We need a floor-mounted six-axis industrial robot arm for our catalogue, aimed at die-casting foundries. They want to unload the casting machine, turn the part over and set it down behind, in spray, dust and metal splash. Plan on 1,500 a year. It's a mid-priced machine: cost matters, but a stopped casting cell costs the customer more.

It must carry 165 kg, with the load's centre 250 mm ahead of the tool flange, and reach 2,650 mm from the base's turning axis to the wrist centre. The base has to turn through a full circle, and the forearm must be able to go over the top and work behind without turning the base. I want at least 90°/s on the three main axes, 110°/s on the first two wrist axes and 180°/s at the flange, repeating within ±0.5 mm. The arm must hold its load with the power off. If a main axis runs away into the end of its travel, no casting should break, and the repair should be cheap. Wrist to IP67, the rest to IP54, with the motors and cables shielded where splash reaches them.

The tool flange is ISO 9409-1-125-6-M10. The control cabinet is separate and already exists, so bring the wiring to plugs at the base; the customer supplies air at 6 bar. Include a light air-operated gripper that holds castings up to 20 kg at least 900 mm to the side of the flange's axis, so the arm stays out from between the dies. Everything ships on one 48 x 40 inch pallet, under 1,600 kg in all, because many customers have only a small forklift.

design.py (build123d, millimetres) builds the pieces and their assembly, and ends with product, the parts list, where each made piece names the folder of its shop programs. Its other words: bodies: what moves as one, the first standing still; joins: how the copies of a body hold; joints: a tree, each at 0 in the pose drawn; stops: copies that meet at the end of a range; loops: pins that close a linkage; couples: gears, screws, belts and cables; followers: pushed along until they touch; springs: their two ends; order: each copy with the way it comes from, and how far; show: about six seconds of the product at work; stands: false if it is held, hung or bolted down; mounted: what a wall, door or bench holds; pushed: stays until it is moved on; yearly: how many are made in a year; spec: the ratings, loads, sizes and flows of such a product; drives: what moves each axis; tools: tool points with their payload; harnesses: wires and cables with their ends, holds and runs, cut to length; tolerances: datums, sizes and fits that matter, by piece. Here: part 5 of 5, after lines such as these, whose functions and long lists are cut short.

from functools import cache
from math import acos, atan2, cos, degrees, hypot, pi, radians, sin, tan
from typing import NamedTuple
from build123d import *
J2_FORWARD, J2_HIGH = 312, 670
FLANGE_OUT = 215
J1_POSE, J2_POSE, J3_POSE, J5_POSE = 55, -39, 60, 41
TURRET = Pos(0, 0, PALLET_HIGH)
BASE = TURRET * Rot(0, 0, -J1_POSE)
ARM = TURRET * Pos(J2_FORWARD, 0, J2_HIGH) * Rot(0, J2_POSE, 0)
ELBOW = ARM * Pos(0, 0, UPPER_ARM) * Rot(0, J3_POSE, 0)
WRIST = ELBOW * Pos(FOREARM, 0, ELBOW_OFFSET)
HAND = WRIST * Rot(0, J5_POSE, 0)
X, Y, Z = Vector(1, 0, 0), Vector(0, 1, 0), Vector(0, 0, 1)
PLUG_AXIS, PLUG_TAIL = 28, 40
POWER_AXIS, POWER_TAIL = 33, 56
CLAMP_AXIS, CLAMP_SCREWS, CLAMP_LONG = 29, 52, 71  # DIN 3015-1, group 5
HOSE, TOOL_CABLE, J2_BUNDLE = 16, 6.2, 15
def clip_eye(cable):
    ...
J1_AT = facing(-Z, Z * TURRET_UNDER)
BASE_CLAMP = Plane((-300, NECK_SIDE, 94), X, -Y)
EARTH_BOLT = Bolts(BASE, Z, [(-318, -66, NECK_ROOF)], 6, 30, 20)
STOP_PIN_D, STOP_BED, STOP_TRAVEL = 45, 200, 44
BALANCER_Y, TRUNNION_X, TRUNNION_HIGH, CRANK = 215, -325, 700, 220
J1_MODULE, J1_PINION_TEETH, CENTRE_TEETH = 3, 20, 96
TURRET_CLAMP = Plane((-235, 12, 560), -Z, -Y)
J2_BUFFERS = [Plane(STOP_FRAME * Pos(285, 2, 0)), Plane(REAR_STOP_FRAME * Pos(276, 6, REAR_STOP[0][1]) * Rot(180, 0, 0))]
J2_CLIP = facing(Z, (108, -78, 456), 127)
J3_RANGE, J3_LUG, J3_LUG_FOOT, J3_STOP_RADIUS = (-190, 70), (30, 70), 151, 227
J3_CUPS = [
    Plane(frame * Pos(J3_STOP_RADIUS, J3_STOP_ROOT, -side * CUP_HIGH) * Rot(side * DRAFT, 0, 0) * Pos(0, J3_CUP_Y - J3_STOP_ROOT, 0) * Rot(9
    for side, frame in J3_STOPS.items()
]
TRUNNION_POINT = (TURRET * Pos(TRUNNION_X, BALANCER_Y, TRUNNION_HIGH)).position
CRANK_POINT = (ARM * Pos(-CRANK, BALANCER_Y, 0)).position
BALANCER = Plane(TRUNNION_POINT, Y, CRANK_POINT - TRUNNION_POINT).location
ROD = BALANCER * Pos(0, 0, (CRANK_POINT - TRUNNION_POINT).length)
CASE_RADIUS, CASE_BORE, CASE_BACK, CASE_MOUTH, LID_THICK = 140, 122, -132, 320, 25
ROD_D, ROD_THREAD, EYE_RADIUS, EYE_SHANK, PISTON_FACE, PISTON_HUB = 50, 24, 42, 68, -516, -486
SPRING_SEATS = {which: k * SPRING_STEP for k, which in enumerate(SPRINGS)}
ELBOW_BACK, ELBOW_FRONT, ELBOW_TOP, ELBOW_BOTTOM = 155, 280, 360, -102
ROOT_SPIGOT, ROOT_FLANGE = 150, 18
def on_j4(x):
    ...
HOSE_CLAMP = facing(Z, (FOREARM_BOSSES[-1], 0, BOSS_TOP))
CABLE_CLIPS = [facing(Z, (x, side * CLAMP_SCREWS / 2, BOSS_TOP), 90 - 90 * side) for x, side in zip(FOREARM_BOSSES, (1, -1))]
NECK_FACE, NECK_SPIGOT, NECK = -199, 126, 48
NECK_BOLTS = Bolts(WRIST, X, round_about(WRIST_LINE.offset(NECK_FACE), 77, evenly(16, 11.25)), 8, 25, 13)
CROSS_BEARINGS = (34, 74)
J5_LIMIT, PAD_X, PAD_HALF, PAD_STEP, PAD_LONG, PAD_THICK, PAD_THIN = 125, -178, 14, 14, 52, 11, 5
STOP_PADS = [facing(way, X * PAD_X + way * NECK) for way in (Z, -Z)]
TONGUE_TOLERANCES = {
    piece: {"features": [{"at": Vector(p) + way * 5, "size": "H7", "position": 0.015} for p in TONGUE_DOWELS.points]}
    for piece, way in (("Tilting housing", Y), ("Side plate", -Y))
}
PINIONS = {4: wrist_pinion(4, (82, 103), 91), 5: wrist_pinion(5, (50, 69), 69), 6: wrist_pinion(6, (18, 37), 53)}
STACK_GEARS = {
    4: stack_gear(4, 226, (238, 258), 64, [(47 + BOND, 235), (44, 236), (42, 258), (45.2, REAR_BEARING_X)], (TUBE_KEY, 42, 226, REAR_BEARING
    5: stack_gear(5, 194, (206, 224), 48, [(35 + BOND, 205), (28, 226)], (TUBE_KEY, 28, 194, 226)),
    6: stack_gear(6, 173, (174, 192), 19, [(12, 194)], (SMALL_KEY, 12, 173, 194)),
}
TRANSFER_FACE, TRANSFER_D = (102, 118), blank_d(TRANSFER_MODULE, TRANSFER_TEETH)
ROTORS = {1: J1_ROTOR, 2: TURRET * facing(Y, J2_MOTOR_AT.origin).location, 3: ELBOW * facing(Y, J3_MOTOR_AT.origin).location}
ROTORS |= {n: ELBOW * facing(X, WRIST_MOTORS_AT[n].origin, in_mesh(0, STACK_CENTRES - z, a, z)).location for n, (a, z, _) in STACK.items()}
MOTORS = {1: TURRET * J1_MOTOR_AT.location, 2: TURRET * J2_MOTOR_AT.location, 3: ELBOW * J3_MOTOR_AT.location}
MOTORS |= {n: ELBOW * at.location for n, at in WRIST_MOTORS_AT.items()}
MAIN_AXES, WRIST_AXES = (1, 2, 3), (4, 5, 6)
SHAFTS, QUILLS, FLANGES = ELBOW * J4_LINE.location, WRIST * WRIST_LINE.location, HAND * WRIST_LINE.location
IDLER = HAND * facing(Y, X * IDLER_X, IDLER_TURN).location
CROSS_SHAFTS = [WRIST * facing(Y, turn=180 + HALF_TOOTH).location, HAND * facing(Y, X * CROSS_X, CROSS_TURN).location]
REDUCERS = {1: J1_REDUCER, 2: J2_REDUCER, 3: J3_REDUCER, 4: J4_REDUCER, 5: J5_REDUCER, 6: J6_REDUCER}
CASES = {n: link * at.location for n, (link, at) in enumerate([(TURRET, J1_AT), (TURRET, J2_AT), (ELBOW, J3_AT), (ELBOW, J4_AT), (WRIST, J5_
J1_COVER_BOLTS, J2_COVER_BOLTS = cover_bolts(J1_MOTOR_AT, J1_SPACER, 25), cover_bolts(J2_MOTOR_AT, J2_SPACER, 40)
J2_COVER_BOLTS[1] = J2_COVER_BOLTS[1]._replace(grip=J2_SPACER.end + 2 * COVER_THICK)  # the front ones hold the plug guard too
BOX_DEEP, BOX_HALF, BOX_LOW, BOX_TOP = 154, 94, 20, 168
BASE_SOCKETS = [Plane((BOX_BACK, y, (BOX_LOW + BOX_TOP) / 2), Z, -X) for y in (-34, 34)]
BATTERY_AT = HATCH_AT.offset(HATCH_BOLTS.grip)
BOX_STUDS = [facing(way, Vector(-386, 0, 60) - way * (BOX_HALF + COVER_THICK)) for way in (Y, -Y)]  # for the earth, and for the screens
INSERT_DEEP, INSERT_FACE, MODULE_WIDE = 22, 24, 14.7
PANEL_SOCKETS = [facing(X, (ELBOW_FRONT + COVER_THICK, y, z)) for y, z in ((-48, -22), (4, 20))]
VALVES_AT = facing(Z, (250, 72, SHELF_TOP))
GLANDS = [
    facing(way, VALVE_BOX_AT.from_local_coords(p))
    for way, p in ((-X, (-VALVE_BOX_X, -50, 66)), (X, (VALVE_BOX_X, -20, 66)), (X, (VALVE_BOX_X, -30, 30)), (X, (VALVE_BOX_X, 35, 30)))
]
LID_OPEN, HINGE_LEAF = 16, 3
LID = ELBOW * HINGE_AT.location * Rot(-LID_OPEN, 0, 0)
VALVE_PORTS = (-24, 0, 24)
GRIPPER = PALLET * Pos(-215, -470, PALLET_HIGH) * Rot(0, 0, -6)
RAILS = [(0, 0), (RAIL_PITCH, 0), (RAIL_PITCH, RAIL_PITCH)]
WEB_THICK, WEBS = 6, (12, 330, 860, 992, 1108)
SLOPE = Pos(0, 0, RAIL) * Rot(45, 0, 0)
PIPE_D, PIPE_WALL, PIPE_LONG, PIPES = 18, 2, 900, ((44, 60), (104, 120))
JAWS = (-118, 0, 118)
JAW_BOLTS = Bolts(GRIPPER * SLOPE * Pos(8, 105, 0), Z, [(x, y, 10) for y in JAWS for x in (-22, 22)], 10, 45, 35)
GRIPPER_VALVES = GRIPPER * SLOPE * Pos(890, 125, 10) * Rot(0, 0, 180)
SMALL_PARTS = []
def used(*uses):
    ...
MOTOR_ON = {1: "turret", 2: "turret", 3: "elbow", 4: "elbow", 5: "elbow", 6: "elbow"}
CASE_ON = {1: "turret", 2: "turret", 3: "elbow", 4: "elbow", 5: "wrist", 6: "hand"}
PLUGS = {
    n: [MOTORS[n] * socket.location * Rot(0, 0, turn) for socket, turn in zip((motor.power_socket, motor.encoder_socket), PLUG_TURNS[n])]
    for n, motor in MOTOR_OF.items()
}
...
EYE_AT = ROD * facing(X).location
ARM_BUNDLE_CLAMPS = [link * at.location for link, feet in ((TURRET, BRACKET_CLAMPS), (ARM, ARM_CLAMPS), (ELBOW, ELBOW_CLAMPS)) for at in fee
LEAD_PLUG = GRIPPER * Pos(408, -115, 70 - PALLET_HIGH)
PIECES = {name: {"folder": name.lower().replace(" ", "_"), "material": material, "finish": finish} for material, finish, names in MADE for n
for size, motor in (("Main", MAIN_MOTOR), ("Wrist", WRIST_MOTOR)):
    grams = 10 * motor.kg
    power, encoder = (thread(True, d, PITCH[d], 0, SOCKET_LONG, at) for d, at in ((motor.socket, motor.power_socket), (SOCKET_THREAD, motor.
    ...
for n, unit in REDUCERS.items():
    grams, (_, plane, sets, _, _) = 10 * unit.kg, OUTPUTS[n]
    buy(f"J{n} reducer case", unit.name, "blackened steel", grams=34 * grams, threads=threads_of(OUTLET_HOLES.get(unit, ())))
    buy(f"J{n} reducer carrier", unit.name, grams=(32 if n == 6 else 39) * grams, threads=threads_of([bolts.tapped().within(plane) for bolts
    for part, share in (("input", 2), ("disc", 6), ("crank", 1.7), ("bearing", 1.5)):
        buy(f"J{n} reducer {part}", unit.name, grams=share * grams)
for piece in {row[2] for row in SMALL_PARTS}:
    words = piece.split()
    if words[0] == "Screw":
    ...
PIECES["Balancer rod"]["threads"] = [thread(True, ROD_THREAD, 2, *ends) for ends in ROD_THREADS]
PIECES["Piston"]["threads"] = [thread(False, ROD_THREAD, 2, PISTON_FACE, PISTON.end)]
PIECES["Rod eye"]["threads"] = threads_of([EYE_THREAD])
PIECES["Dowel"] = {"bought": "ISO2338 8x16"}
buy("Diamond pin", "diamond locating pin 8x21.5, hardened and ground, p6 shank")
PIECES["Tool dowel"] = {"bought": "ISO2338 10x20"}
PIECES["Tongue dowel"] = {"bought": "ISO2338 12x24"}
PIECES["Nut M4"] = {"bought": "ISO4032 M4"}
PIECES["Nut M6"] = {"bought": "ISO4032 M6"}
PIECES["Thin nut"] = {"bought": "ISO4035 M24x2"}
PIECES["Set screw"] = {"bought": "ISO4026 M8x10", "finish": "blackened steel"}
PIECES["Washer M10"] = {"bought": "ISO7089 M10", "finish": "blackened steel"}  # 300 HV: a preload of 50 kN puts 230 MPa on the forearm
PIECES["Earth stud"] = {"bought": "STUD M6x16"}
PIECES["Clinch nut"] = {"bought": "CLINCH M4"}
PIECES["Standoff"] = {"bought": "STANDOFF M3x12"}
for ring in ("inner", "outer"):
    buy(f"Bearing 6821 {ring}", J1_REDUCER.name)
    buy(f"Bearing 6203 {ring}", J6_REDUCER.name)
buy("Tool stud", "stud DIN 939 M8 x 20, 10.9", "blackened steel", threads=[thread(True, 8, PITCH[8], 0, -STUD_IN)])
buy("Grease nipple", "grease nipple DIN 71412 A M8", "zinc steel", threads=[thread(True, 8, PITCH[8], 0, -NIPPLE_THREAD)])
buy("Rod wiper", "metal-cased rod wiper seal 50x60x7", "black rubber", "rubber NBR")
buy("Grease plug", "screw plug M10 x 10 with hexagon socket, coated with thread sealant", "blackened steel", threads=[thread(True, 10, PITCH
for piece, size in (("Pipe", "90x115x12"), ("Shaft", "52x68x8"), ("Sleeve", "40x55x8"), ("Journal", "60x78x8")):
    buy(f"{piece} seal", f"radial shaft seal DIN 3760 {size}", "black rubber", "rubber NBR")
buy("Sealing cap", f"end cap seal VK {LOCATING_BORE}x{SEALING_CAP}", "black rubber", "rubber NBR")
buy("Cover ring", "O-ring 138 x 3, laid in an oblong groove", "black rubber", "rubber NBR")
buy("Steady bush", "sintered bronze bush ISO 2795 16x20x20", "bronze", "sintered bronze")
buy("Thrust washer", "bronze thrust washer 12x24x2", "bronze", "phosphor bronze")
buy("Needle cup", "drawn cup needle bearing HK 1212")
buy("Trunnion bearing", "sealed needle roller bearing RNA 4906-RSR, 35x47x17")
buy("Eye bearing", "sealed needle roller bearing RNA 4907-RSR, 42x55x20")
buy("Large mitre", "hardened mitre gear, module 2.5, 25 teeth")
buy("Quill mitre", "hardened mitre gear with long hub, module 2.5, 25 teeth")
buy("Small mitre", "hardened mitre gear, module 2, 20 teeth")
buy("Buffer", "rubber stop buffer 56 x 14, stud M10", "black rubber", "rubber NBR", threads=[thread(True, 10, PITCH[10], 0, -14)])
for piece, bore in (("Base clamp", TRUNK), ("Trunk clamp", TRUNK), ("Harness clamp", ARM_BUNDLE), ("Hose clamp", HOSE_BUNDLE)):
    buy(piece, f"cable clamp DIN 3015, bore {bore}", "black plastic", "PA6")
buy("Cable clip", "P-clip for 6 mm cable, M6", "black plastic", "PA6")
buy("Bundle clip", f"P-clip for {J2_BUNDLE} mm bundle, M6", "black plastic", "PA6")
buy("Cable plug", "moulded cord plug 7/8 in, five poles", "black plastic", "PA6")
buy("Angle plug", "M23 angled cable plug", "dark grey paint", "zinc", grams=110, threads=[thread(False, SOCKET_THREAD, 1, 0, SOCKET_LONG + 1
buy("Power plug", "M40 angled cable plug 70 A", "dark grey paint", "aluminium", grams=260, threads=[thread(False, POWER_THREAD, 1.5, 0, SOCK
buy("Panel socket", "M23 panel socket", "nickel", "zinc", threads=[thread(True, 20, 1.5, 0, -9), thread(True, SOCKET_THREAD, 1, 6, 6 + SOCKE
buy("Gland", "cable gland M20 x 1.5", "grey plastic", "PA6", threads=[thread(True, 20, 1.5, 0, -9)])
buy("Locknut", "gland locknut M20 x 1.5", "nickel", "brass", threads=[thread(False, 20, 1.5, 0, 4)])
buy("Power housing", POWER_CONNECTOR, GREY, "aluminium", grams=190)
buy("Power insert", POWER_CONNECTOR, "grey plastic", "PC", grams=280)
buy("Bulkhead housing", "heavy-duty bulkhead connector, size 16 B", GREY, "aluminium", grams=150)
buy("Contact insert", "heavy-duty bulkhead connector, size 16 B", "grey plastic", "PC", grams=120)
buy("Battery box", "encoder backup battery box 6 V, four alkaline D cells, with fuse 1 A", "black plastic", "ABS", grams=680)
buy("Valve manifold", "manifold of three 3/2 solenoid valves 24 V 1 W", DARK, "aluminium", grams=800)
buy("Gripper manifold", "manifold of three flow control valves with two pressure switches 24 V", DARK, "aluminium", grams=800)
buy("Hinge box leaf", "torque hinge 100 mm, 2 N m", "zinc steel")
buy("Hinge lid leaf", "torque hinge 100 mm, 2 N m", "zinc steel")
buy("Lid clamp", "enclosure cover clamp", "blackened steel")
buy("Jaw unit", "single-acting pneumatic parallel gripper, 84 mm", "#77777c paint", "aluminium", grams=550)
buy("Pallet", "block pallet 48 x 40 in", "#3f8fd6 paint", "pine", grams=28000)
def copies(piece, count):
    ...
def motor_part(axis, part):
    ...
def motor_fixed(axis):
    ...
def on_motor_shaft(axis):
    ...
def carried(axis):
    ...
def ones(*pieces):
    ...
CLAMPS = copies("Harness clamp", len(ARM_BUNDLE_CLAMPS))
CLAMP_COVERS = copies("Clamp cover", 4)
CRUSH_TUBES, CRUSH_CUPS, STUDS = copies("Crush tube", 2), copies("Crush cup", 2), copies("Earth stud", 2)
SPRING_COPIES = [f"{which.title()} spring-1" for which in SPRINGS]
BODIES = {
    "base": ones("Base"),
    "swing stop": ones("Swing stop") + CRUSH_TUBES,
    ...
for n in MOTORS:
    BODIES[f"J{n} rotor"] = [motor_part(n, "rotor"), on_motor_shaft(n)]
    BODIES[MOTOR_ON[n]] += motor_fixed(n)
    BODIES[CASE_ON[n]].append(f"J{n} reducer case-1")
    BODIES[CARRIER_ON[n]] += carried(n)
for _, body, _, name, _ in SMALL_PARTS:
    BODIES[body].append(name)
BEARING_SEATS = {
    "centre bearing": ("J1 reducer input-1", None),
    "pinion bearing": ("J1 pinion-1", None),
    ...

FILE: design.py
PRESSED_IN = {
    "Base-1": ones("Cable pipe") + used("J1 dowel"),
    "Swing stop-1": CRUSH_TUBES,
    "Connector box-1": used("hatch nuts"),
    "Turret-1": ones("Pipe seal"),
    "J1 reducer input-1": used("centre key") + ones("Centre gear"),
    "Upper arm-1": used("J2 dowel", "J3 dowel"),
    "Balancer case-1": copies("Trunnion bearing", 2) + used("lid dowels"),
    "Guide tube-1": copies("Guide bush", 2) + ones("Balancer lid", "Rod wiper"),
    "Rod eye-1": copies("Eye bearing", 2),
    "Elbow housing-1": used("root dowel"),
    "Valve box-1": copies("Standoff", 4) + used("latch nuts"),  # self-clinching
    "Forearm-1": copies("Shaft seal", 2),
    **{f"J{n} shaft-1": used(f"J{n} shaft keys") + ones(f"J{n} gear") + ones("Steady bush") * (n == 5) for n in WRIST_AXES},
    "J4 adapter-1": ones("Sleeve seal") + used("J4 dowel", "neck dowel"),
    "J5 quill-1": used("quill keys") + copies("Needle cup", 2) + ones("J5 sleeve", "Quill mitre"),
    "J6 spindle-1": used("spindle keys") + ones("J6 sleeve", "Small mitre"),
    **{f"Cross shaft-{k}": used(f"cross keys {k}") + [f"Transfer gear-{k}", f"Small mitre-{k + 1}"] for k in (1, 2)},
    "J5 reducer input-1": used("J5 input key") + ["Large mitre-1"],
    "J6 reducer input-1": used("J6 input key") + ["Small mitre-4"],
    "Tilting housing-1": ones("Idler pin", "Journal seal") + used("tongue dowels"),
    "Side plate-1": used("J5 dowel"),
    "Tool flange-1": used("J6 dowel", "tool dowel"),
    "Tool plate-1": used("gripper dowels"),
    **{motor_part(n, "rotor"): used(f"J{n} motor key") for n in MOTORS},
    "J6 reducer carrier-1": ones("Sealing cap"),
}
JOINS = [[name, host, "press"] for host, names in PRESSED_IN.items() for name in names]
JOINS += [[ring, seat, "press"] for use, seats in BEARING_SEATS.items() for ring, seat in zip(used(use), seats) if seat]
# Both rings of the two bearings between the shafts turn under the load. The outer ones are bonded, which leaves the balls their clearance.
JOINS += [[used(f"J{n} shaft bearing")[1], f"J{n - 1} gear-1", "glue"] for n in (5, 6)] + [["Lid gasket-1", "Valve lid-1", "glue"]]
CLIPPED_IN = {"Wrist body-1": used("quill circlip", "cross circlip 1"), "Tilting housing-1": used("cross circlip 2"), "Idler pin-1": used("idler circlip"), "Stop pin-1": used("stop circlips")}
CLIPPED_IN |= {f"J{n} reducer {part}-1": [ring] for n in (5, 6) for part, ring in zip(("input", "carrier"), used(f"J{n} input circlips"))}
JOINS += [[ring, host, "snap"] for host, clips in CLIPPED_IN.items() for ring in clips]
WEB_COPIES, RAIL_COPIES = copies("Gripper web", len(WEBS)), copies("Gripper rail", len(RAILS))
JOINS += [[web, rail, "weld"] for web in WEB_COPIES for rail in RAIL_COPIES]  # MIG fillets
JOINS += [[pipe, WEB_COPIES[1], "weld"] for pipe in copies("Gripper pipe", len(PIPES))]
JOINS += [["Jaw bar-1", WEB_COPIES[0], "weld"], ["Valve bar-1", WEB_COPIES[2], "weld"], *(["Gripper plate-1", web, "weld"] for web in WEB_COPIES[-2:])]
JOINS += [[name, "Connector box-1", "weld"] for name in ("Box frame-1", *STUDS)]
JOINS += [["Base-1", "Pallet-1", "rests"], *([rail, "Pallet-1", "rests"] for rail in RAIL_COPIES[:2])]

# ---------------------------------------------------------------- joints and drives


def at(link, *point):
    return (link * Pos(*point)).position if point else link.position


def toward(link, way):
    return at(link, Vector(way).normalized()) - link.position


def hinge(name, on, moves, place, way=Z, **more):
    return {"name": name, "type": "hinge", "on": on, "moves": moves, "at": at(place), "axis": toward(place, way), **more}


def spins(body, on, place, z=0):
    return hinge(body, on, body, place * Pos(0, 0, z))


def from_pose(low, high, pose=0):
    return [low - pose, high - pose]


ROD_OUT = (CRANK_POINT - TRUNNION_POINT).length - (hypot(J2_FORWARD - TRUNNION_X, J2_HIGH - TRUNNION_HIGH) - CRANK)
# The ranges are the controller's. J3 counts from square to the upper arm: with J2 it sweeps the forearm through a full turn.
JOINTS = [
    hinge("J1", "base", "turret", TURRET * Pos(J1_AT.origin), range=from_pose(-180, 180, J1_POSE)),
    hinge("J2", "turret", "upper arm", CASES[2], range=from_pose(-60, 75, J2_POSE)),
    hinge("J3", "upper arm", "elbow", CASES[3], range=from_pose(*J3_RANGE, J3_POSE)),
    hinge("J4", "elbow", "wrist", CASES[4], range=from_pose(-360, 360)),
    hinge("J5", "wrist", "hand", WRIST, Y, range=from_pose(-J5_LIMIT, J5_LIMIT, J5_POSE)),
    hinge("J6", "hand", "flange", CASES[6], range=from_pose(-360, 360)),
    hinge("swing stop", "base", "swing stop", SLIDER, Y, range=from_pose(-STOP_TRAVEL, STOP_TRAVEL), holds_by="load") | {"type": "slide"},
    hinge("balancer", "turret", "balancer", BALANCER, X),
    hinge("balancer rod", "balancer", "balancer rod", BALANCER, range=from_pose(-1, 192, ROD_OUT)) | {"type": "slide"},
    hinge("box lid", "elbow", "box lid", LID, -X, range=from_pose(0, 95, LID_OPEN), holds_by=ones("Hinge box leaf", "Hinge lid leaf")),
    *(spins(f"J{n} rotor", MOTOR_ON[n], ROTORS[n]) for n in MOTORS),
    *(spins(f"J{n} shaft", "elbow", SHAFTS, ELBOW_FRONT) for n in WRIST_AXES),
    *(spins(f"J{n} input", CASE_ON[n], CASES[n]) for n in (1, 5, 6)),
    spins("cross shaft 1", "wrist", CROSS_SHAFTS[0], CROSS_BEARINGS[1]),
    spins("cross shaft 2", "hand", CROSS_SHAFTS[1], CROSS_BEARINGS[1]),
    spins("idler", "hand", IDLER, TRANSFER_FACE[0]),
]


def mesh(follows, drive, ratio, *between, **more):
    return {"follows": follows, "drive": drive, "ratio": ratio, "between": between, **more}


REDUCER_DRIVEN_BY = {1: "J1 input", 2: "J2 rotor", 3: "J3 rotor", 4: "J4 shaft", 5: "J5 input", 6: "J6 input"}
REDUCER_SENSE = {1: 1, 2: 1, 3: -1, 4: 1, 5: -1, 6: 1}
# The wrist is a differential: the J5 shaft also turns with J4, and the J6 shaft with J4 and J5, which the controller adds to their motors.
# Each couple has one driver, and holds with those axes at rest
COUPLES = [
    *(
        mesh(body, f"J{n}", REDUCER_SENSE[n] * REDUCERS[n].ratio, f"J{n} reducer input-1", f"J{n} reducer carrier-1", unit=True)
        for n, body in REDUCER_DRIVEN_BY.items()
    ),
    mesh("J1 rotor", "J1 input", -CENTRE_TEETH / J1_PINION_TEETH, "J1 pinion-1", "Centre gear-1"),
    mesh("J5 shaft", "J5 input", 1, "Quill mitre-1", "Large mitre-1"),
    mesh("cross shaft 2", "J6 input", -1, "Small mitre-3", "Small mitre-4"),
    mesh("idler", "cross shaft 2", -1, "Idler gear-1", "Transfer gear-2"),
    mesh("cross shaft 1", "idler", -1, "Transfer gear-1", "Idler gear-1"),
    mesh("J6 shaft", "cross shaft 1", 1, "Small mitre-1", "Small mitre-2"),
    *(mesh(f"J{n} rotor", f"J{n} shaft", -STACK_GEARS[n].teeth / PINIONS[n].teeth, f"J{n} pinion-1", f"J{n} gear-1") for n in WRIST_AXES),
]
# Rated, peak and speed. The whole ratios are 173, 210, 210, 154, 152 and 98, for 3000 to 3700 rpm. At 78% the motors give
# 4040, 4910, 4910, 960, 950 and 610 N m; no rating is above that or its reducer's.
# With 165 kg as far out as the wrist's rating allows, J3 holds 4420 N m at most, and J2 with its balancer 5170, which its motor holds at rest.
RATINGS = {1: (3100, 7800, 105), 2: (4900, 11000, 105), 3: (4900, 10000, 105), 4: (920, 1900, 130), 5: (920, 1900, 130), 6: (460, 1000, 210)}
DRIVES = [
    {"joint": f"J{n}", "by": [motor_part(n, "stator"), motor_part(n, "rotor")], "rated": rated, "peak": peak, "speed": speed, "brake": True}
    | ({"with": f"J{n - 1}"} if n > 4 else {})  # the J6 motor turns with J4 as well as J5
    for n, (rated, peak, speed) in RATINGS.items()
]

# ---------------------------------------------------------------- order of assembly


def put(names, link=None, way=Z, travel=120):
    names = [names] if isinstance(names, str) else names
    return {"put": names} | ({"from": toward(link, way), "travel": travel} if link is not None else {})


def steer(name, link, *moves):
    """A way in of several straight moves, from the place outward."""
    return {"put": [name], "path": [at(link, move) - link.position for move in moves]}


def group(name, *steps):
    return {"group": name, "steps": steps}


def drive_in(*uses):
    """Screws, nuts, plugs, keys and dowels go in along their own axes."""
    steps = {}
    for use in uses:
        for where, _, piece, name, place in SMALL_PARTS:
            if where == use:
                travel = int(piece.partition("x")[2]) + 12 if piece.startswith("Screw") else 14
                way = tuple(round(v, 3) + 0.0 for v in toward(place, Z))
                steps.setdefault((use, piece, way), put([], place, Z, travel))["put"].append(name)
    return list(steps.values())


def reach_in(use, lift, then):
    """The same in a tight place; then gives the move before that from the part's place."""
    return [{"put": [name], "path": [toward(place, Z) * lift, then(place)]} for where, _, _, name, place in SMALL_PARTS if where == use]


def stretched_on(use):
    return {"put": used(use), "in_place": "opened"}


def laid_in(use):
    """Rings go in along their own axes."""
    return [put(name, place) for where, _, _, name, place in SMALL_PARTS if where == use]


def reducer_steps(axis):
    parts = [name for name in ones(f"J{axis} reducer case", f"J{axis} reducer input") if name not in (on_motor_shaft(axis), "J1 reducer input-1")]
    parts += used("input bearing") * (axis == 1) + used(f"J{axis} hub bearing")
    locating = [put(used(f"J{axis} locating bearing"), CASES[axis]), *laid_in(f"J{axis} input circlips")] * (axis > 4)
    return [put(parts + carried(axis)), *locating, stretched_on(f"J{axis} case ring"), *laid_in(f"J{axis} face ring")]


def fit_reducer(axis, *more):
    return [group(f"J{axis} reducer", *reducer_steps(axis), *more), put(f"@J{axis} reducer", CASES[axis]), *drive_in(f"J{axis} case screws")]


def fit_motor(axis):
    steps = [put(motor_fixed(axis) + [motor_part(axis, "rotor")]), stretched_on(f"J{axis} motor ring"), *drive_in(f"J{axis} motor key")]
    if axis == 1:
        steps.append(group("J1 pinion", put("J1 pinion-1"), put(used("pinion bearing"), TURRET, -Z)))
    steps += [put("@J1 pinion" if axis == 1 else on_motor_shaft(axis), MOTORS[axis]), *drive_in(f"J{axis} pinion screw")]
    return [group(f"J{axis} motor", *steps), put(f"@J{axis} motor", MOTORS[axis], -Z, 450), *drive_in(f"J{axis} motor screws", f"J{axis} plugs")]


def fit_cross_shaft(k):
    place = CROSS_SHAFTS[k - 1]
    bearings = [put(used(f"inner cross bearing {k}"), place, -Z), put(used(f"outer cross bearing {k}"), place)]
    steps = [put(f"Cross shaft-{k}"), *bearings, *drive_in(f"cross keys {k}"), put(f"Small mitre-{k + 1}", place, -Z)]
    return [group(f"cross shaft {k}", *steps), put(f"@cross shaft {k}", place), *laid_in(f"cross circlip {k}")]


def fit_cover(axis, cover, way, sets, first, *more):
    steps = [put(cover, TURRET, way, 320), *more]
    for k, bolts in enumerate(sets):
        for spacer in copies(f"J{axis} spacer", 4)[2 * k : 2 * k + 2]:
            steps.insert(0, put(spacer, TURRET, bolts.way, 10))
        steps += drive_in(f"cover screws {first + k}")
    return steps


BASE_STEPS = [
    put("Base-1"),
    put("Cable pipe-1", BASE),
    *drive_in("J1 dowel", "earth screw"),
    group("swing stop", put("Swing stop-1"), *(put(tube, BASE, way) for tube, way in zip(CRUSH_TUBES, (-Y, Y)))),
    put("@swing stop", BASE),
    put("Stop pin-1", BASE, Y, 400),
    *laid_in("stop circlips"),
]
# The J1 reducer's input comes loose, and stands on the press's anvil while its gear and bearing go on.
J1_INPUT_STEPS = [put("J1 reducer input-1"), *drive_in("centre key"), put("Centre gear-1", TURRET), put(used("centre bearing"), TURRET)]
FOOT_STEPS = [
    put("Turret-1"),
    put("Pipe seal-1", TURRET, -Z),
    *fit_reducer(1, group("J1 input", *J1_INPUT_STEPS), put("@J1 input", TURRET)),
    group("base", *BASE_STEPS),
    put("@base", BASE, -Z, 200),
    *drive_in("J1 output screws"),
]
CONNECTOR_STEPS = [
    put("Connector box-1"),
    *(put(stud, BASE, plane.z_dir, 20) for stud, plane in zip(STUDS, BOX_STUDS)),
    *reach_in("hatch nuts", 10, lambda place: toward(BASE, X) * (BOX_DEEP + 10)),
    put("Box frame-1", BASE, X),
    put("Box gasket-1", BASE, X),
    put(ones("Power housing", "Power insert"), BASE, -X),
    put(ones("Bulkhead housing", "Contact insert"), BASE, -X),
    *drive_in("socket screws", "socket screws nuts"),
]
# With the harness laid, its contacts, splices and lugs are fitted through the open hatch; then the trunk is clamped and the lid goes on.
HATCH_STEPS = [
    steer(*used("earth nut"), BASE, Z * -14, Vector(-70, 10), Z * 80, X * -200),
    *(steer(nut, BASE, plane.z_dir * 35, Z * 170, X * -200) for nut, plane in zip(used("box earth nuts"), BOX_STUDS)),
    *drive_in("base clamp screws"),
    put("Hatch gasket-1", BASE, Z, 30),
    group("hatch lid", put("Hatch lid-1"), put("Battery box-1", BASE), *drive_in("battery screws", "battery screws nuts")),
    put("@hatch lid", BASE, Z, 45),
    *reach_in("hatch screws", 95, lambda place: toward(BASE, -X) * 200),
]
# A press holds the lid down on the springs while the eye is screwed on.
SPRING_PACK_STEPS = [
    put("Balancer rod-1"),
    put("Piston-1", BALANCER, -Z),
    *drive_in("piston nut"),
    *(put(spring, BALANCER, Z, 480) for spring in SPRING_COPIES[::-1]),
    group("balancer lid", put("Guide tube-1"), put("Guide bush-1", BALANCER, -Z), *(put(name, BALANCER) for name in ("Guide bush-2", "Balancer lid-1", "Rod wiper-1"))),
    put("@balancer lid", BALANCER, Z, 320),
    group("rod eye", put("Rod eye-1"), put("Eye bearing-1", EYE_AT, -Z), put("Eye bearing-2", EYE_AT)),
    put("@rod eye", BALANCER),
    *drive_in("eye lock"),
]
BALANCER_STEPS = [
    put("Balancer case-1"),
    put("Trunnion bearing-1", BALANCER, X),
    put("Trunnion bearing-2", BALANCER, -X),
    *drive_in("lid dowels"),
    group("spring pack", *SPRING_PACK_STEPS),
    put("@spring pack", BALANCER, Z, 400),
    *drive_in("lid screws", "case plugs"),
]
FOREARM_STEPS = [
    put("Forearm-1"),
    stretched_on("root ring"),
    put("Shaft seal-1", ELBOW, -X),
    put("Shaft seal-2", ELBOW, X),
    put("J4 shaft-1", ELBOW, -X, 720),
    put(used("rear shaft bearing"), ELBOW, -X),
    put(used("front shaft bearing"), ELBOW, X),
    *(steer(key, SHAFTS, X * 6, Z * way) for key, way in zip(used("J4 shaft keys"), (-80, 80))),
    put("J4 gear-1", ELBOW, -X),
]
for n in (5, 6):
    bearing, gear = put(used(f"J{n} shaft bearing"), ELBOW, -X), put(f"J{n} gear-1", ELBOW, -X)
    steps = [put(f"J{n} shaft-1"), *[put("Steady bush-1", ELBOW, X)] * (n == 5), bearing, *drive_in(f"J{n} shaft keys"), gear]
    FOREARM_STEPS += [group(f"J{n} shaft", *steps), put(f"@J{n} shaft", ELBOW, -X, 930)]
QUILL_STEPS = [
    put("J5 quill-1"),
    put("J6 spindle-1", WRIST, -X, 180),
    put("Needle cup-1", WRIST, -X),
    put("Needle cup-2", WRIST, X),
    put("Thrust washer-1", WRIST, X),
    put(used("rear quill bearing"), WRIST, -X),
    put(used("front quill bearing"), WRIST, X),
    *drive_in("quill keys", "spindle keys"),
    put("Quill mitre-1", WRIST, X),
    put("Small mitre-1", WRIST, X),
    put("J6 sleeve-1", WRIST, -X),
    put("J5 sleeve-1", WRIST, -X),
]
HOUSING_STEPS = [
    put("Tilting housing-1"),
    put(used("journal bearing"), HAND, -Y, 250),
    put("Journal seal-1", HAND, -Y, 250),
    put("Idler pin-1", HAND, Y),
    *drive_in("tongue dowels"),
    *fit_cross_shaft(2),
    *fit_reducer(6, *drive_in("J6 input key"), put("Small mitre-4", HAND, -X), put("Sealing cap-1", HAND, X)),
]
WRIST_STEPS = [
    put("Wrist body-1"),
    *fit_cross_shaft(1),
    group("quill", *QUILL_STEPS),
    put("@quill", WRIST, -X, 220),
    *laid_in("quill circlip"),
    stretched_on("neck ring"),
    *fit_reducer(5, put(used("J5 web bearing"), WRIST, Y), *drive_in("J5 input key"), put("Large mitre-1", WRIST, Y)),
    group("tilting housing", *HOUSING_STEPS),
    put("@tilting housing", HAND, Y, 280),
    group("side plate", put("Side plate-1"), *drive_in("J5 dowel")),
    put("@side plate", HAND, -Y),
    *drive_in("J5 output screws", "tongue screws"),
    *laid_in("port ring"),
    put("Round cover-1", HAND, -Y),
    put(copies("Transfer gear", 2), HAND, Y),
    group("idler", put("Idler gear-1"), put(used("idler bearing 1"), HAND, -Y), put(used("idler bearing 2"), HAND, Y)),
    put("@idler", HAND, Y),
    *laid_in("idler circlip"),
    group("gear cover", put("Gear cover-1"), put("Cover ring-1", HAND, -Y)),
    put("@gear cover", HAND, Y),
    group("tool flange", put("Tool flange-1"), *drive_in("J6 dowel", "tool dowel")),
    put("@tool flange", HAND, X),
    *drive_in("round cover screws", "gear cover screws", "J6 output screws"),
]
VALVE_BOX_STEPS = [put("Valve box-1"), put(copies("Standoff", 4), ELBOW, -Z, 20), *drive_in("latch nuts"), put(copies("Lid clamp", 2), ELBOW, -Y)]
for k, plane in enumerate(GLANDS, 1):
    VALVE_BOX_STEPS += [put(f"Gland-{k}", ELBOW, plane.z_dir, 20), put(f"Locknut-{k}", ELBOW, -plane.z_dir, 20)]
VALVE_BOX_STEPS += [
    steer("Valve board-1", ELBOW, Z * 4, X * 50, Z * 110),
    *drive_in("board screws", "latch screws"),
]
GRIPPER_STEPS = [
    put(RAIL_COPIES[0]),
    put(WEB_COPIES, GRIPPER),
    put(RAIL_COPIES[1:], GRIPPER, Y),
    put(copies("Gripper pipe", len(PIPES)), GRIPPER, -X, 850),
    put(ones("Jaw bar", "Valve bar", "Gripper plate"), JAW_BOLTS.link),
    put([*copies("Jaw unit", len(JAWS)), "Gripper manifold-1"], JAW_BOLTS.link),
    *drive_in("jaw screws"),
]
ORDER = [
    put("Pallet-1"),
    group("base and turret", *FOOT_STEPS),
    put("@base and turret", BASE),
    put("Bundle clip-1", TURRET, Z, 30),
    *drive_in("J2 clip screw"),
    *(put(f"Buffer-{k}", TURRET * plane.location, Z, 30) for k, plane in enumerate(J2_BUFFERS, 1)),
    *fit_motor(1),
    *fit_reducer(2),
    group("upper arm", put("Upper arm-1"), *drive_in("J2 dowel", "J3 dowel")),
    steer("@upper arm", TURRET, Y * 40, Z * 800),
    *drive_in("J2 output screws"),
    *fit_motor(2),
    group("balancer", *BALANCER_STEPS),
    put("@balancer", BALANCER, -Z, 650),
    put(["Trunnion pin-1", "Crank pin-1"], TURRET, Y, 160),
    put("Trunnion pin-2", TURRET, -Y),
    *drive_in("outer trunnion screws", "inner trunnion screws", "crank screws", "grease nipples"),
    *(put(cup, ARM * plane.location, Z, 30) for cup, plane in zip(CRUSH_CUPS, J3_CUPS)),
    *drive_in("cup screws"),
    group("elbow", put("Elbow housing-1"), put(used("tail bearing"), ELBOW, X, 140), *fit_reducer(3), *drive_in("root dowel")),
    put("@elbow", ELBOW, -Y, 300),
    *drive_in("J3 output screws"),
    *fit_motor(3),
    group("forearm", *FOREARM_STEPS),
    put("@forearm", ELBOW, X),

    *reach_in("root washers", 20, lambda place: (at(place, 0, 0, 40) - at(ELBOW, on_j4(ELBOW_FRONT + ROOT_FLANGE))) / 2),
    *drive_in("root screws"),
    *fit_reducer(4),
    group("adapter", put("J4 adapter-1"), put("Sleeve seal-1", WRIST, X), *drive_in("J4 dowel", "neck dowel")),
    put("@adapter", WRIST, X),
    *drive_in("J4 output screws"),
    group("wrist", *WRIST_STEPS),
    put("@wrist", WRIST, X),
    put("Tool plate-1", HAND, X),
    *reach_in("neck screws", 27, lambda place: 2 * (at(place) - at(WRIST, NECK_FACE + NECK_BOLTS.grip, 0, 0))),
    *(put(f"Stop pad-{k}", WRIST, plane.z_dir, 50) for k, plane in enumerate(STOP_PADS, 1)),
    *drive_in("pad screws", "tool screws", "gripper dowels", "gripper studs"),
    *(step for n in WRIST_AXES for step in fit_motor(n)),
    *drive_in("grease plugs"),
    put("Trunk clamp-1", TURRET, -Y),
    put([*CLAMPS[:4], "Arm cover-1"], TURRET, Y),
    put("Harness plate-1", ELBOW),
    put([*CLAMPS[4:], "Hose clamp-1", *copies("Cable clip", 2)], ELBOW),
    *(put(name, BASE, -X) for name in ones("Base clamp", "Clamp plate")),
    group("connector box", *CONNECTOR_STEPS),
    put("@connector box", BASE, -X),
    *drive_in("box screws"),
    group("elbow panel", put("Elbow panel-1"), put(copies("Panel socket", 2), ELBOW, X), put(["Locknut-5", "Locknut-6"], ELBOW, -X)),
    put("@elbow panel", ELBOW, X, 40),
    put(["Harness guard-1", *CLAMP_COVERS], TURRET, Y),
    *drive_in("turret clamp screws", "bracket clamp screws", "arm side screws", "harness plate screws", "hose clamp screws"),
    *HATCH_STEPS,
    *drive_in("panel screws", "tool plugs"),
    group("J1 cover", put("J1 cover-1"), *drive_in("cover top screw", "cover top screw nuts")),
    *fit_cover(1, "@J1 cover", Z, J1_COVER_BOLTS, 0),
    *fit_cover(2, "J2 cover-1", -Y, J2_COVER_BOLTS, 2, put("Plug guard-1", TURRET, X, 260)),
    put("Elbow cover-1", ELBOW, -Y),
    put("Riser-1", ELBOW),
    put("Valve shelf-1", ELBOW),
    group("valve box", *VALVE_BOX_STEPS),
    put("@valve box", ELBOW),
    put("Valve manifold-1", ELBOW),
    *drive_in("hood screws", "riser screws", "valve screws"),
    group("box lid", put("Valve lid-1"), put("Lid gasket-1", LID, -Z), put(ones("Hinge box leaf", "Hinge lid leaf"), LID), *drive_in("lid hinge screws", "lid hinge screws nuts")),
    put("@box lid", ELBOW),
    *drive_in("box hinge screws", "box hinge screws nuts"),
    group("gripper", *GRIPPER_STEPS),
    put("@gripper", GRIPPER, -Y, 400),
    put("Cable plug-1", GRIPPER, -Y, 20),
]


# ---------------------------------------------------------------- wiring
# The controller's cabinet feeds and fuses the two base connectors; its stop circuit opens the amplifiers' contactor and lets the brakes fall.
#   Connector 1: 200 V three-phase from one amplifier channel for each motor, 90 V 0.4 A for its brake, and earth to each motor.
#                At rated torque J1 to J3 take 30 A, by 40 A contacts, 10 mm2 cores and M40 plugs; J4 to J6 take 8 A, by 10 A contacts and 2.5 mm2.
#                The insert's frame makes first and earths the housing; its two terminals earth the base and the box.
#   Battery box: 6 V by two splices in the connector box to all six encoders, which keep their turn counts with the cabinet unplugged.
#   Connector 2: 5 V 0.3 A on a pair of 0.5 mm2, and a serial pair, for each encoder;
#                24 V 0.5 A, three outputs and two inputs for the tool, which reach the valve board through the elbow panel.
#   Screens:     the encoder cables' drain wires meet in a splice, which is earthed on a stud of its own in the box and goes on to the cabinet by a pin;
#                the tool cables' have a pin each. The pairs stay twisted, under a braid, from the end of the jackets to the insert.


def wire_end(link, point, out, **words):
    return {"at": at(link, point), "out": toward(link, out), **words}


def plug_end(on, plug, place):
    tail, size = ((POWER_TAIL, 0, POWER_AXIS), "M40") if plug.startswith("Power") else ((PLUG_TAIL, 0, PLUG_AXIS), "M23")
    return wire_end(place, tail, X, on=on, drawn=plug, by=size, keyed="coded inserts, and marked with the axis")


def loose_end(point, out):
    return wire_end(ELBOW, point, out, by="open", body="elbow")


def hold(link, point, along, **words):
    return {"at": at(link, point), "along": toward(link, along), **words}


def clamped(copy, place):
    return hold(place, Z * CLAMP_AXIS, X, by=copy)


def clipped(k):
    return hold(ELBOW * CABLE_CLIPS[k - 1].location, clip_eye(TOOL_CABLE), X, by=f"Cable clip-{k}")


def via(link, *points):
    return [at(link, point) for point in points]


def sleeved(*run):
    return {"via": list(run), "cover": "grey sleeve"}


def branch(*run):
    return {"via": list(run), "cover": "sleeve"}


def tied(*run):
    return {"via": list(run), "cover": "ties"}


def cable(kind, start, end, nets, first_pin=1, **words):
    cores = [[net, str(first_pin + k), str(k + 1), colour, amps] for k, (net, colour, amps) in enumerate(nets)]
    return {"kind": kind, "from": start, "to": end, "cores": cores, **words}


def hose(start, end, colour="grey"):
    return {"kind": f"{colour} air hose", "d": HOSE, "from": start, "to": end}


def signals(*nets):
    return [(net, colour, 0.15) for net, colour in zip(nets, ("brown", "blue", "white", "black", "grey", "pink"))]


TOOL_OUTPUTS, TOOL_INPUTS = signals("+24V", "GND", "RO1", "RO2", "RO3"), signals("RI1", "RI2", "GND")
TOOL_SENSORS = signals("+24VF", "GND", "RI1", "RI2")
CRIMPED = {"keyed": "coding pins", "fitted_in_place": True}  # crimp contacts, pushed into their insert after threading
ARM_ENDS = {
    "power": wire_end(BASE * BASE_SOCKETS[0].location, Z * -INSERT_DEEP, -Z, on="Power housing-1", drawn="Power insert-1", by="heavy-duty", amps=40, mm2=10, **CRIMPED),
    "signal": wire_end(BASE * BASE_SOCKETS[1].location, Z * -INSERT_DEEP, -Z, on="Bulkhead housing-1", drawn="Contact insert-1", by="heavy-duty", amps=10, **CRIMPED),
    "battery": wire_end(BASE * BATTERY_AT.location, Z * -6, -Z, on="Battery box-1", by="spade 4.8", pitch=8),
    "plus": hold(BASE, (-395, 26, 140), Y, by="splice"),
    "minus": hold(BASE, (-428, 76, 138), -X, by="splice"),
    "screens": hold(BASE, (-442, 86, 58), -X, by="splice"),
    "fan": hold(BASE, (-427, 34, 94), X, by="strip"),
    "earth": wire_end(BASE, EARTH_BOLT.points[0], -X, on=used("earth screw")[0], by="ring M6", row=-Z),
    **{end: wire_end(BASE, plane.origin, -X, on=stud, by="ring M6", row=toward(BASE, plane.z_dir)) for end, stud, plane in zip(("box", "drain"), STUDS, BOX_STUDS)},
}
# The motors' cores lie singly and loose in their sleeves, so that each takes the twist of J1 by itself.
MAIN_CORE, WRIST_CORE = "10 mm2 PTFE flex 600 V", "2.5 mm2 flex 600 V"
ARM_WIRES = [["PE", f"power.{pin}", f"{stud}.1", f"{MAIN_CORE} green-yellow"] for pin, stud in ((37, "earth"), (38, "box"))]
ARM_WIRES += [["+6V", "battery.1", "plus.1", "0.5 mm2 red", 0.15], ["0VB", "battery.2", "minus.1", "0.5 mm2 black", 0.15]]
ARM_WIRES += [["SCREEN", "screens.1", "drain.1", "2.5 mm2 flex grey"], ["SCREEN", "screens.1", "signal.25", "1.5 mm2 flex grey"]]
SIGNAL_CABLE, DRAIN = "6x0.25 screened twisted-pair robot cable", [("SCREEN", "bare", 0)]
ENCODER_CABLE, ENCODER_CABLE_D = "4x0.25 + 2x0.5 screened twisted-pair robot cable", 6.5
ENCODER_CORES = [("brown", 0.5, 0.3), ("blue", 0.5, 0.3), *((colour, 0.25, 0.15) for colour in ("white", "black", "grey", "pink"))]  # colour, mm2, amps
ARM_CABLES = []
for k, (plane, nets) in enumerate(zip(PANEL_SOCKETS, (TOOL_OUTPUTS, TOOL_INPUTS)), 1):
    ARM_ENDS[f"tool{k}"] = wire_end(ELBOW * plane.location, Z * -9, -Z, on="Elbow panel-1", drawn=f"Panel socket-{k}", by="M23", **CRIMPED)
    ARM_CABLES.append(cable(SIGNAL_CABLE, "signal", f"tool{k}", nets + DRAIN, 31 + 6 * k))
for n in MOTORS:
    for name, part, plug, place in zip("me", ("frame", "cap"), used(f"J{n} plugs"), PLUGS[n]):
        ARM_ENDS[f"{name}{n}"] = plug_end(motor_part(n, part), plug, place)
    (core, amps), first = (MAIN_CORE, 30) if n in MAIN_AXES else (WRIST_CORE, 8), 7 * n - 6
    for k, (net, colour) in enumerate(zip((f"U{n}", f"V{n}", f"W{n}", "PE"), ("brown", "black", "grey", "green-yellow")), 1):
        ARM_WIRES.append([net, f"power.{4 * n - 4 + k}", f"m{n}.{k}", f"{core} {colour}", amps * (net != "PE")])
    brake = [[f"BRAKE{n}", str(23 + 2 * n), "5", "red", 0.4], [f"BRAKE{n}_RETURN", str(24 + 2 * n), "6", "white", 0.4]]
    ARM_CABLES.append({"kind": "2x0.5 robot cable", "from": "power", "to": f"m{n}", "cores": brake})
    nets = ("+5V", "0V", f"DATA{n}_P", f"DATA{n}_N", "+6V", "0VB")
    encoder = [(net, f"{mm2} mm2 {colour}", load) for net, (colour, mm2, load) in zip(nets, ENCODER_CORES)]
    ARM_CABLES.append(cable(ENCODER_CABLE, "fan", f"e{n}", encoder + DRAIN, first, d=ENCODER_CABLE_D))
    sources = [f"signal.{4 * n - k}" for k in (3, 2, 1, 0)] + ["plus.1", "minus.1"]
    ARM_WIRES += [[net, source, f"fan.{first + k}", wire, load] for k, (source, (net, wire, load)) in enumerate(zip(sources, encoder))]
    ARM_WIRES.append(["SCREEN", "screens.1", f"fan.{first + len(encoder)}", "0.25 mm2 grey"])

ARM_HOLDS = {
    "inlet": hold(BASE * BASE_CLAMP.location, (-40, 0, CLAMP_AXIS), X),
    "foot": clamped("Base clamp-1", BASE * BASE_CLAMP.location),
    "trunk": clamped("Trunk clamp-1", TURRET * TURRET_CLAMP.location),
    "shoulder": hold(TURRET, (-235, -18, 515), -Z),
    **{f"c{k}": clamped(*pair) for k, pair in enumerate(zip(CLAMPS, ARM_BUNDLE_CLAMPS), 1)},
    "post": hold(TURRET * J2_CLIP.location, clip_eye(J2_BUNDLE), X, by="Bundle clip-1"),
    "drum": hold(TURRET, (120, -170, 500), (0.3, -0.6, 0.7)),
    "elbow": hold(ELBOW, (-70, 72, 394), -X),
    "wrist": hold(ELBOW, (-200, -40, 310), (-0.1, -0.8, -0.6)),
    "under": hold(ELBOW, (-205, 25, 225), (0.2, -0.3, -0.9)),
}
ARM_RUNS = [
    ["power", 185, "inlet"],
    {"via": ["signal", 40, "fan"], "cover": "braid"},
    ["fan", 96, "inlet"],
    ["battery", 110, *via(BASE, (-420, -22, 125), (-398, -22, 138)), "plus", 72, "minus", 95, "fan"],
    ["drain", 46, "screens", 100, "fan"],
    ["box", 110, "power"],
    ["earth", 210, *via(BASE, (-375, -55, 148), (-395, 10, 130)), "inlet"],
    ["inlet", 40, "foot"],
    # The trunk is clamped untwisted with J1 at 0.
    sleeved("foot", 1420, *via(BASE, (-100, 20, 70), (0, 0, 170)), *via(TURRET, (0, 0, 430), (0, -6, 720), (-118, -16, 825), (-235, -18, 700)), "trunk"),
    branch("trunk", 45, "shoulder"),
    branch("shoulder", 320, *via(TURRET, (-195, -55, 445), (-140, -62, 520)), "m1"),
    ["shoulder", 455, *via(TURRET, (-215, -65, 460), (-170, -95, 540), (-150, -86, 690)), "e1"],
    branch("shoulder", 405, *via(TURRET, (-175, -40, 440), (-60, -58, 462), (40, -56, 466)), "post", 97, "drum"),
    branch("drum", 170, *via(TURRET, (185, -208, 548)), "m2"),
    ["drum", 270, *via(TURRET, (150, -260, 545), (205, -312, 575)), "e2"],
    sleeved("shoulder", 775, *via(TURRET, (-300, -5, 432), (-395, 110, 400), (-410, 260, 400), (-370, 395, 430), (-285, 442, 453)), "c1"),
    sleeved("c1", 217, "c2"),
    sleeved("c2", 1030, *via(TURRET, (170, 440, 450), (350, 425, 520), (420, 395, 690), (330, 350, 840)), "c3"),
    sleeved("c3", 363, "c4"),
    sleeved("c4", 1000, *via(ARM, (125, 380, 820), (230, 500, 850)), *via(ELBOW, (290, 540, 170), (250, 460, 340), (225, 330, 396)), "c5"),
    sleeved("c5", 270, *via(ELBOW, (175, 98, 393)), "c6", 91, "elbow"),
    branch("elbow", 485, *via(ELBOW, (-175, 45, 330), (-160, 10, 215), (-60, 12, 190)), "m4"),
    ["elbow", 340, *via(ELBOW, (-175, 85, 320), (-150, 80, 220)), "e4"],
    branch("elbow", 220, *via(ELBOW, (-165, 35, 365)), "wrist"),
    branch("wrist", 375, *via(ELBOW, (-160, -160, 235), (-50, -180, 232)), "m5"),
    ["wrist", 230, *via(ELBOW, (-160, -140, 260)), "e5"],
    branch("wrist", 370, *via(ELBOW, (-155, -145, 210), (-45, -160, 210)), "m6"),
    ["wrist", 275, *via(ELBOW, (-175, -130, 200)), "e6"],
    branch("elbow", 275, *via(ELBOW, (-195, 60, 335)), "under"),
    branch("under", 215, *via(ELBOW, (-135, -38, 115)), "m3"),
    ["under", 320, *via(ELBOW, (-160, -70, 150), (-100, -148, 100)), "e3"],
    ["under", 590, *via(ELBOW, (-110, 30, 135), (60, 30, 115), (125, -10, 50), (190, -45, -15)), "tool1"],
    ["under", 535, *via(ELBOW, (-110, 45, 135), (60, 45, 115), (125, 30, 60), (190, 6, 22)), "tool2"],
]

# Air at 6 bar comes by three supply hoses to the valves on the elbow, and goes on by the tool hoses and the gripper's manifold to the jaws.
# The manifold's pressure switches answer by the gripper's lead and the sensor cable. For transport all are uncoupled, and hang from the forearm.
UP = toward(ELBOW.inverse(), Z)
VALVES = ELBOW * VALVES_AT.location


def to_board(name, k, end, nets, *runs, **holds):
    """A cable that enters the valve box by gland k and ends on terminal block k."""
    return {
        "name": name,
        "ends": {"out": end, "board": {"board": "Valve board-1", "ref": f"J{k}"}},
        "holds": {"gland": hold(ELBOW * GLANDS[k - 1].location, Z * 8, Z, by=f"Gland-{k}"), **holds},
        "runs": list(runs),
        "cables": [cable("5x0.5 cable", "out", "board", nets, d=TOOL_CABLE)],
    }


TOOL_PLUG_ENDS = [plug_end(f"Panel socket-{k}", *pair) for k, pair in enumerate(zip(used("tool plugs"), TOOL_PLUGS), 1)]
HARNESSES = [
    {"name": "Arm", "after": "@elbow panel", "ends": ARM_ENDS, "holds": ARM_HOLDS, "runs": ARM_RUNS, "cables": ARM_CABLES, "wires": ARM_WIRES},
    to_board(
        "Tool outputs",
        1,
        TOOL_PLUG_ENDS[0],
        TOOL_OUTPUTS,
        ["out", 850, *via(ELBOW, (312, -150, -10), (250, -235, 95), (150, -270, 205), (58, -262, 358), (5, -182, 445), (30, -133, 480)), "gland"],
        ["gland", 210, *via(ELBOW, (170, -125, 480), (205, -115, 455)), "board"],
    ),
    to_board(
        "Valves",
        2,
        wire_end(VALVES, (30, 15, 85), X, on="Valve manifold-1", by="lead"),
        signals("+24VF", "V1", "V2", "V3"),
        ["out", 305, *via(ELBOW, (340, 70, 500), (370, -10, 495), (345, -85, 485)), "gland", 145, *via(ELBOW, (215, -92, 460)), "board"],
    ),
    to_board(
        "Tool sensors",
        3,
        loose_end((1636, -245, -478), UP),
        TOOL_SENSORS,
        ["out", 645, "foot"],
        {"via": ["foot", 125, "head"], "cover": "white sleeve"},
        ["head", 880, *via(ELBOW, (1290, -225, 340), (1100, -150, 350), (950, -90, 340), (765, -55, 318)), "clip"],
        ["clip", 360, *via(ELBOW, (480, -55, 335), (350, -105, 430)), "gland", 145, *via(ELBOW, (220, -88, 442)), "board"],
        clip=clipped(2),
        foot=hold(ELBOW, (1430, -245, 128), UP),
        head=hold(ELBOW, (1385, -245, 244), UP),
    ),
    to_board(
        "Tool inputs",
        4,
        TOOL_PLUG_ENDS[1],
        TOOL_INPUTS,
        ["out", 650, *via(ELBOW, (350, 50, -55), (440, 50, -45), (525, 65, 75), (540, 80, 215), (495, 52, 300)), "clip"],
        ["clip", 235, *via(ELBOW, (365, 0, 375)), "gland", 175, *via(ELBOW, (220, -47, 440)), "board"],
        clip=clipped(1),
    ),
    {
        "name": "Tool hoses",
        "ends": {
            **{f"port{k}": wire_end(VALVES, (46, y, 14), X, on="Valve manifold-1", by="fitting") for k, y in enumerate(VALVE_PORTS, 1)},
            "end1": loose_end((1440, -205, -735), (-0.8, -0.1, 0.6)),
            "end2": loose_end((1802, -380, -720), (-0.9, 0.2, 0.3)),
            "end3": loose_end((1440, -285, -585), (-0.8, 0.2, 0.55)),
        },
        "holds": {
            "gather": hold(ELBOW * HOSE_CLAMP.location, (-60, 0, CLAMP_AXIS), X),
            "clamp": clamped("Hose clamp-1", ELBOW * HOSE_CLAMP.location),
            "nose": hold(ELBOW * HOSE_CLAMP.location, (35, 0, CLAMP_AXIS), X),
        },
        "runs": [
            *([f"port{k}", 425 + 5 * k, *via(ELBOW, (420, 60 + y, 417), (540, 36 + y / 2, 372)), "gather"] for k, y in enumerate(VALVE_PORTS, 1)),
            ["gather", 60, "clamp", 35, "nose"],
            ["nose", 1395, *via(ELBOW, (890, -70, 300), (965, -122, 200), (1020, -120, 65), (1027, -140, -82), (1067, -200, -275), (1178, -230, -450), (1345, -230, -660)), "end1"],
            ["nose", 1680, *via(ELBOW, (905, -75, 312), (1005, -135, 175), (1082, -135, 20), (1107, -220, -223), (1279, -280, -453), (1520, -330, -626)), "end2"],
            ["nose", 1290, *via(ELBOW, (900, -85, 318), (985, -155, 190), (1052, -165, 35), (1085, -245, -223), (1235, -262, -420)), "end3"],
        ],
        "cables": [hose(f"port{k}", f"end{k}") for k in (1, 2, 3)],
    },
    {
        "name": "Air supply",
        "ends": {
            **{f"port{k}": wire_end(VALVES, (-38, y, 14), -X, on="Valve manifold-1", by="fitting") for k, y in enumerate(VALVE_PORTS, 1)},
            "end1": loose_end((1362, 190, -264), UP),
            "end2": loose_end((1245, 215, 105), (-0.6, 0, 0.8)),
            "end3": loose_end((1232, 240, 120), (-0.65, 0, 0.75)),
        },
        "holds": {
            "low": hold(ELBOW, (520, -200, -275), (0.9, 0.1, 0.35)),
            "high": hold(ELBOW, (850, -140, 120), (0.15, 0.05, 1)),
            "over": hold(ELBOW, (880, 0, 372), Y),
        },
        "runs": [
            ["port1", 1520, *via(ELBOW, (110, 45, 455), (20, -10, 465), (10, -150, 410), (40, -262, 300), (30, -280, 150), (26, -278, -21), (150, -265, -186), (318, -230, -260)), "low"],
            ["port2", 1730, *via(ELBOW, (80, 72, 465), (-130, 70, 450), (-265, 40, 270), (-215, -10, 20), (-60, -80, -110), (122, -120, -150), (290, -160, -240)), "low"],
            ["port3", 1745, *via(ELBOW, (80, 96, 465), (-130, 95, 450), (-265, 65, 270), (-215, 15, 10), (-60, -55, -125), (122, -100, -180), (290, -150, -270)), "low"],
            {"via": ["low", 570, *via(ELBOW, (680, -190, -199), (780, -170, -90)), "high"], "cover": "conduit 38"},
            tied("high", 335, *via(ELBOW, (862, -118, 280)), "over"),
            ["over", 985, *via(ELBOW, (960, 120, 365), (1110, 175, 320), (1190, 190, 220), (1259, 190, 62)), "end1"],
            ["over", 620, *via(ELBOW, (950, 135, 355), (1090, 195, 305), (1175, 215, 215)), "end2"],
            ["over", 615, *via(ELBOW, (935, 150, 345), (1075, 218, 298), (1162, 238, 218)), "end3"],
        ],
        "cables": [hose(f"port{k}", f"end{k}") for k in (1, 2, 3)],
    },
    *(
        {
            "name": f"Jaw hose {k}",
            "ends": {
                "port": wire_end(GRIPPER_VALVES, (46, -port, 14), X, on="Gripper manifold-1", by="fitting"),
                "jaw": wire_end(JAW_BOLTS.link, (42, y, 28), X, on=f"Jaw unit-{k}", by="fitting"),
            },
            "runs": [["port", 825, *via(GRIPPER * SLOPE, (660, 95 + port, 16), (330, 100 + y / 2, 14)), "jaw"]],
            "cables": [hose("port", "jaw", "black")],
        }
        for k, (port, y) in enumerate(zip(VALVE_PORTS, JAWS), 1)
    ),
    {
        "name": "Gripper lead",
        "ends": {"valves": wire_end(GRIPPER_VALVES, (30, 15, 85), X, on="Gripper manifold-1", by="lead"), "plug": wire_end(LEAD_PLUG, Vector(), Z, on="Cable plug-1", by="mould")},
        "runs": [["valves", 660, *via(GRIPPER, (660, 20, 140), (480, 0, 110), (412, -80, 50)), "plug"]],
        "cables": [cable("4x1 cable", "valves", "plug", TOOL_SENSORS, d=10)],
    },
]
SHOW = [
    {"move": {"J1": 60, "J2": 30, "J3": -45, "J5": -20}, "seconds": 1.2},
    {"move": {"J2": 85, "J3": -75, "J5": 18, "J6": 90}, "seconds": 1.2},
    {"move": {"J2": 35, "J3": -70, "J5": -50}, "seconds": 1},
    {"move": {"J1": -70, "J2": 55, "J3": -55, "J4": 170, "J5": -105, "J6": -150}, "seconds": 1.8},
    {"move": {"J1": 0, "J2": 0, "J3": 0, "J4": 0, "J5": 0, "J6": 0}, "seconds": 1.8},
]

product = {
    "name": "Six-axis industrial robot, 165 kg, 2650 mm reach",
    "yearly": 1500,
    "pieces": PIECES,
    "bodies": BODIES,
    "joins": JOINS,
    "joints": JOINTS,
    "loops": [{"between": ["balancer rod", "upper arm"], "at": CRANK_POINT, "axis": Y}],
    "couples": COUPLES,
    "followers": [{"joint": "swing stop", "between": ones("Swing stop", "Turret"), "pushed": True}],
    "stops": [{"joint": "swing stop", "at": side * STOP_TRAVEL, "between": [tube, "Base-1"]} for side, tube in zip((-1, 1), CRUSH_TUBES)],
    "springs": [
        {"copy": name, "from": ["balancer rod", at(ROD, 0, 0, PISTON_FACE + seat)], "to": ["balancer", at(BALANCER, 0, 0, CASE_MOUTH + seat)]}
        for name, seat in zip(SPRING_COPIES, SPRING_SEATS.values())
    ],
    "drives": DRIVES,
    "tools": [{"on": "Tool flange-1", "at": at(HAND, FLANGE_OUT, 0, 0), "payload_kg": 165}],
    "harnesses": HARNESSES,
    "tolerances": TONGUE_TOLERANCES,
    "order": ORDER,
    "show": SHOW,
    "stands": False,
    "mounted": ["Base-1"],  # at work eight M20 anchor it inside a fence; on the pallet it only rests
    "spec": {"grams": 1210000 + 28000 + 16000, "mates": [["Tool flange-1", "PCD 125"]]},  # robot, and an estimate of pallet and gripper
}
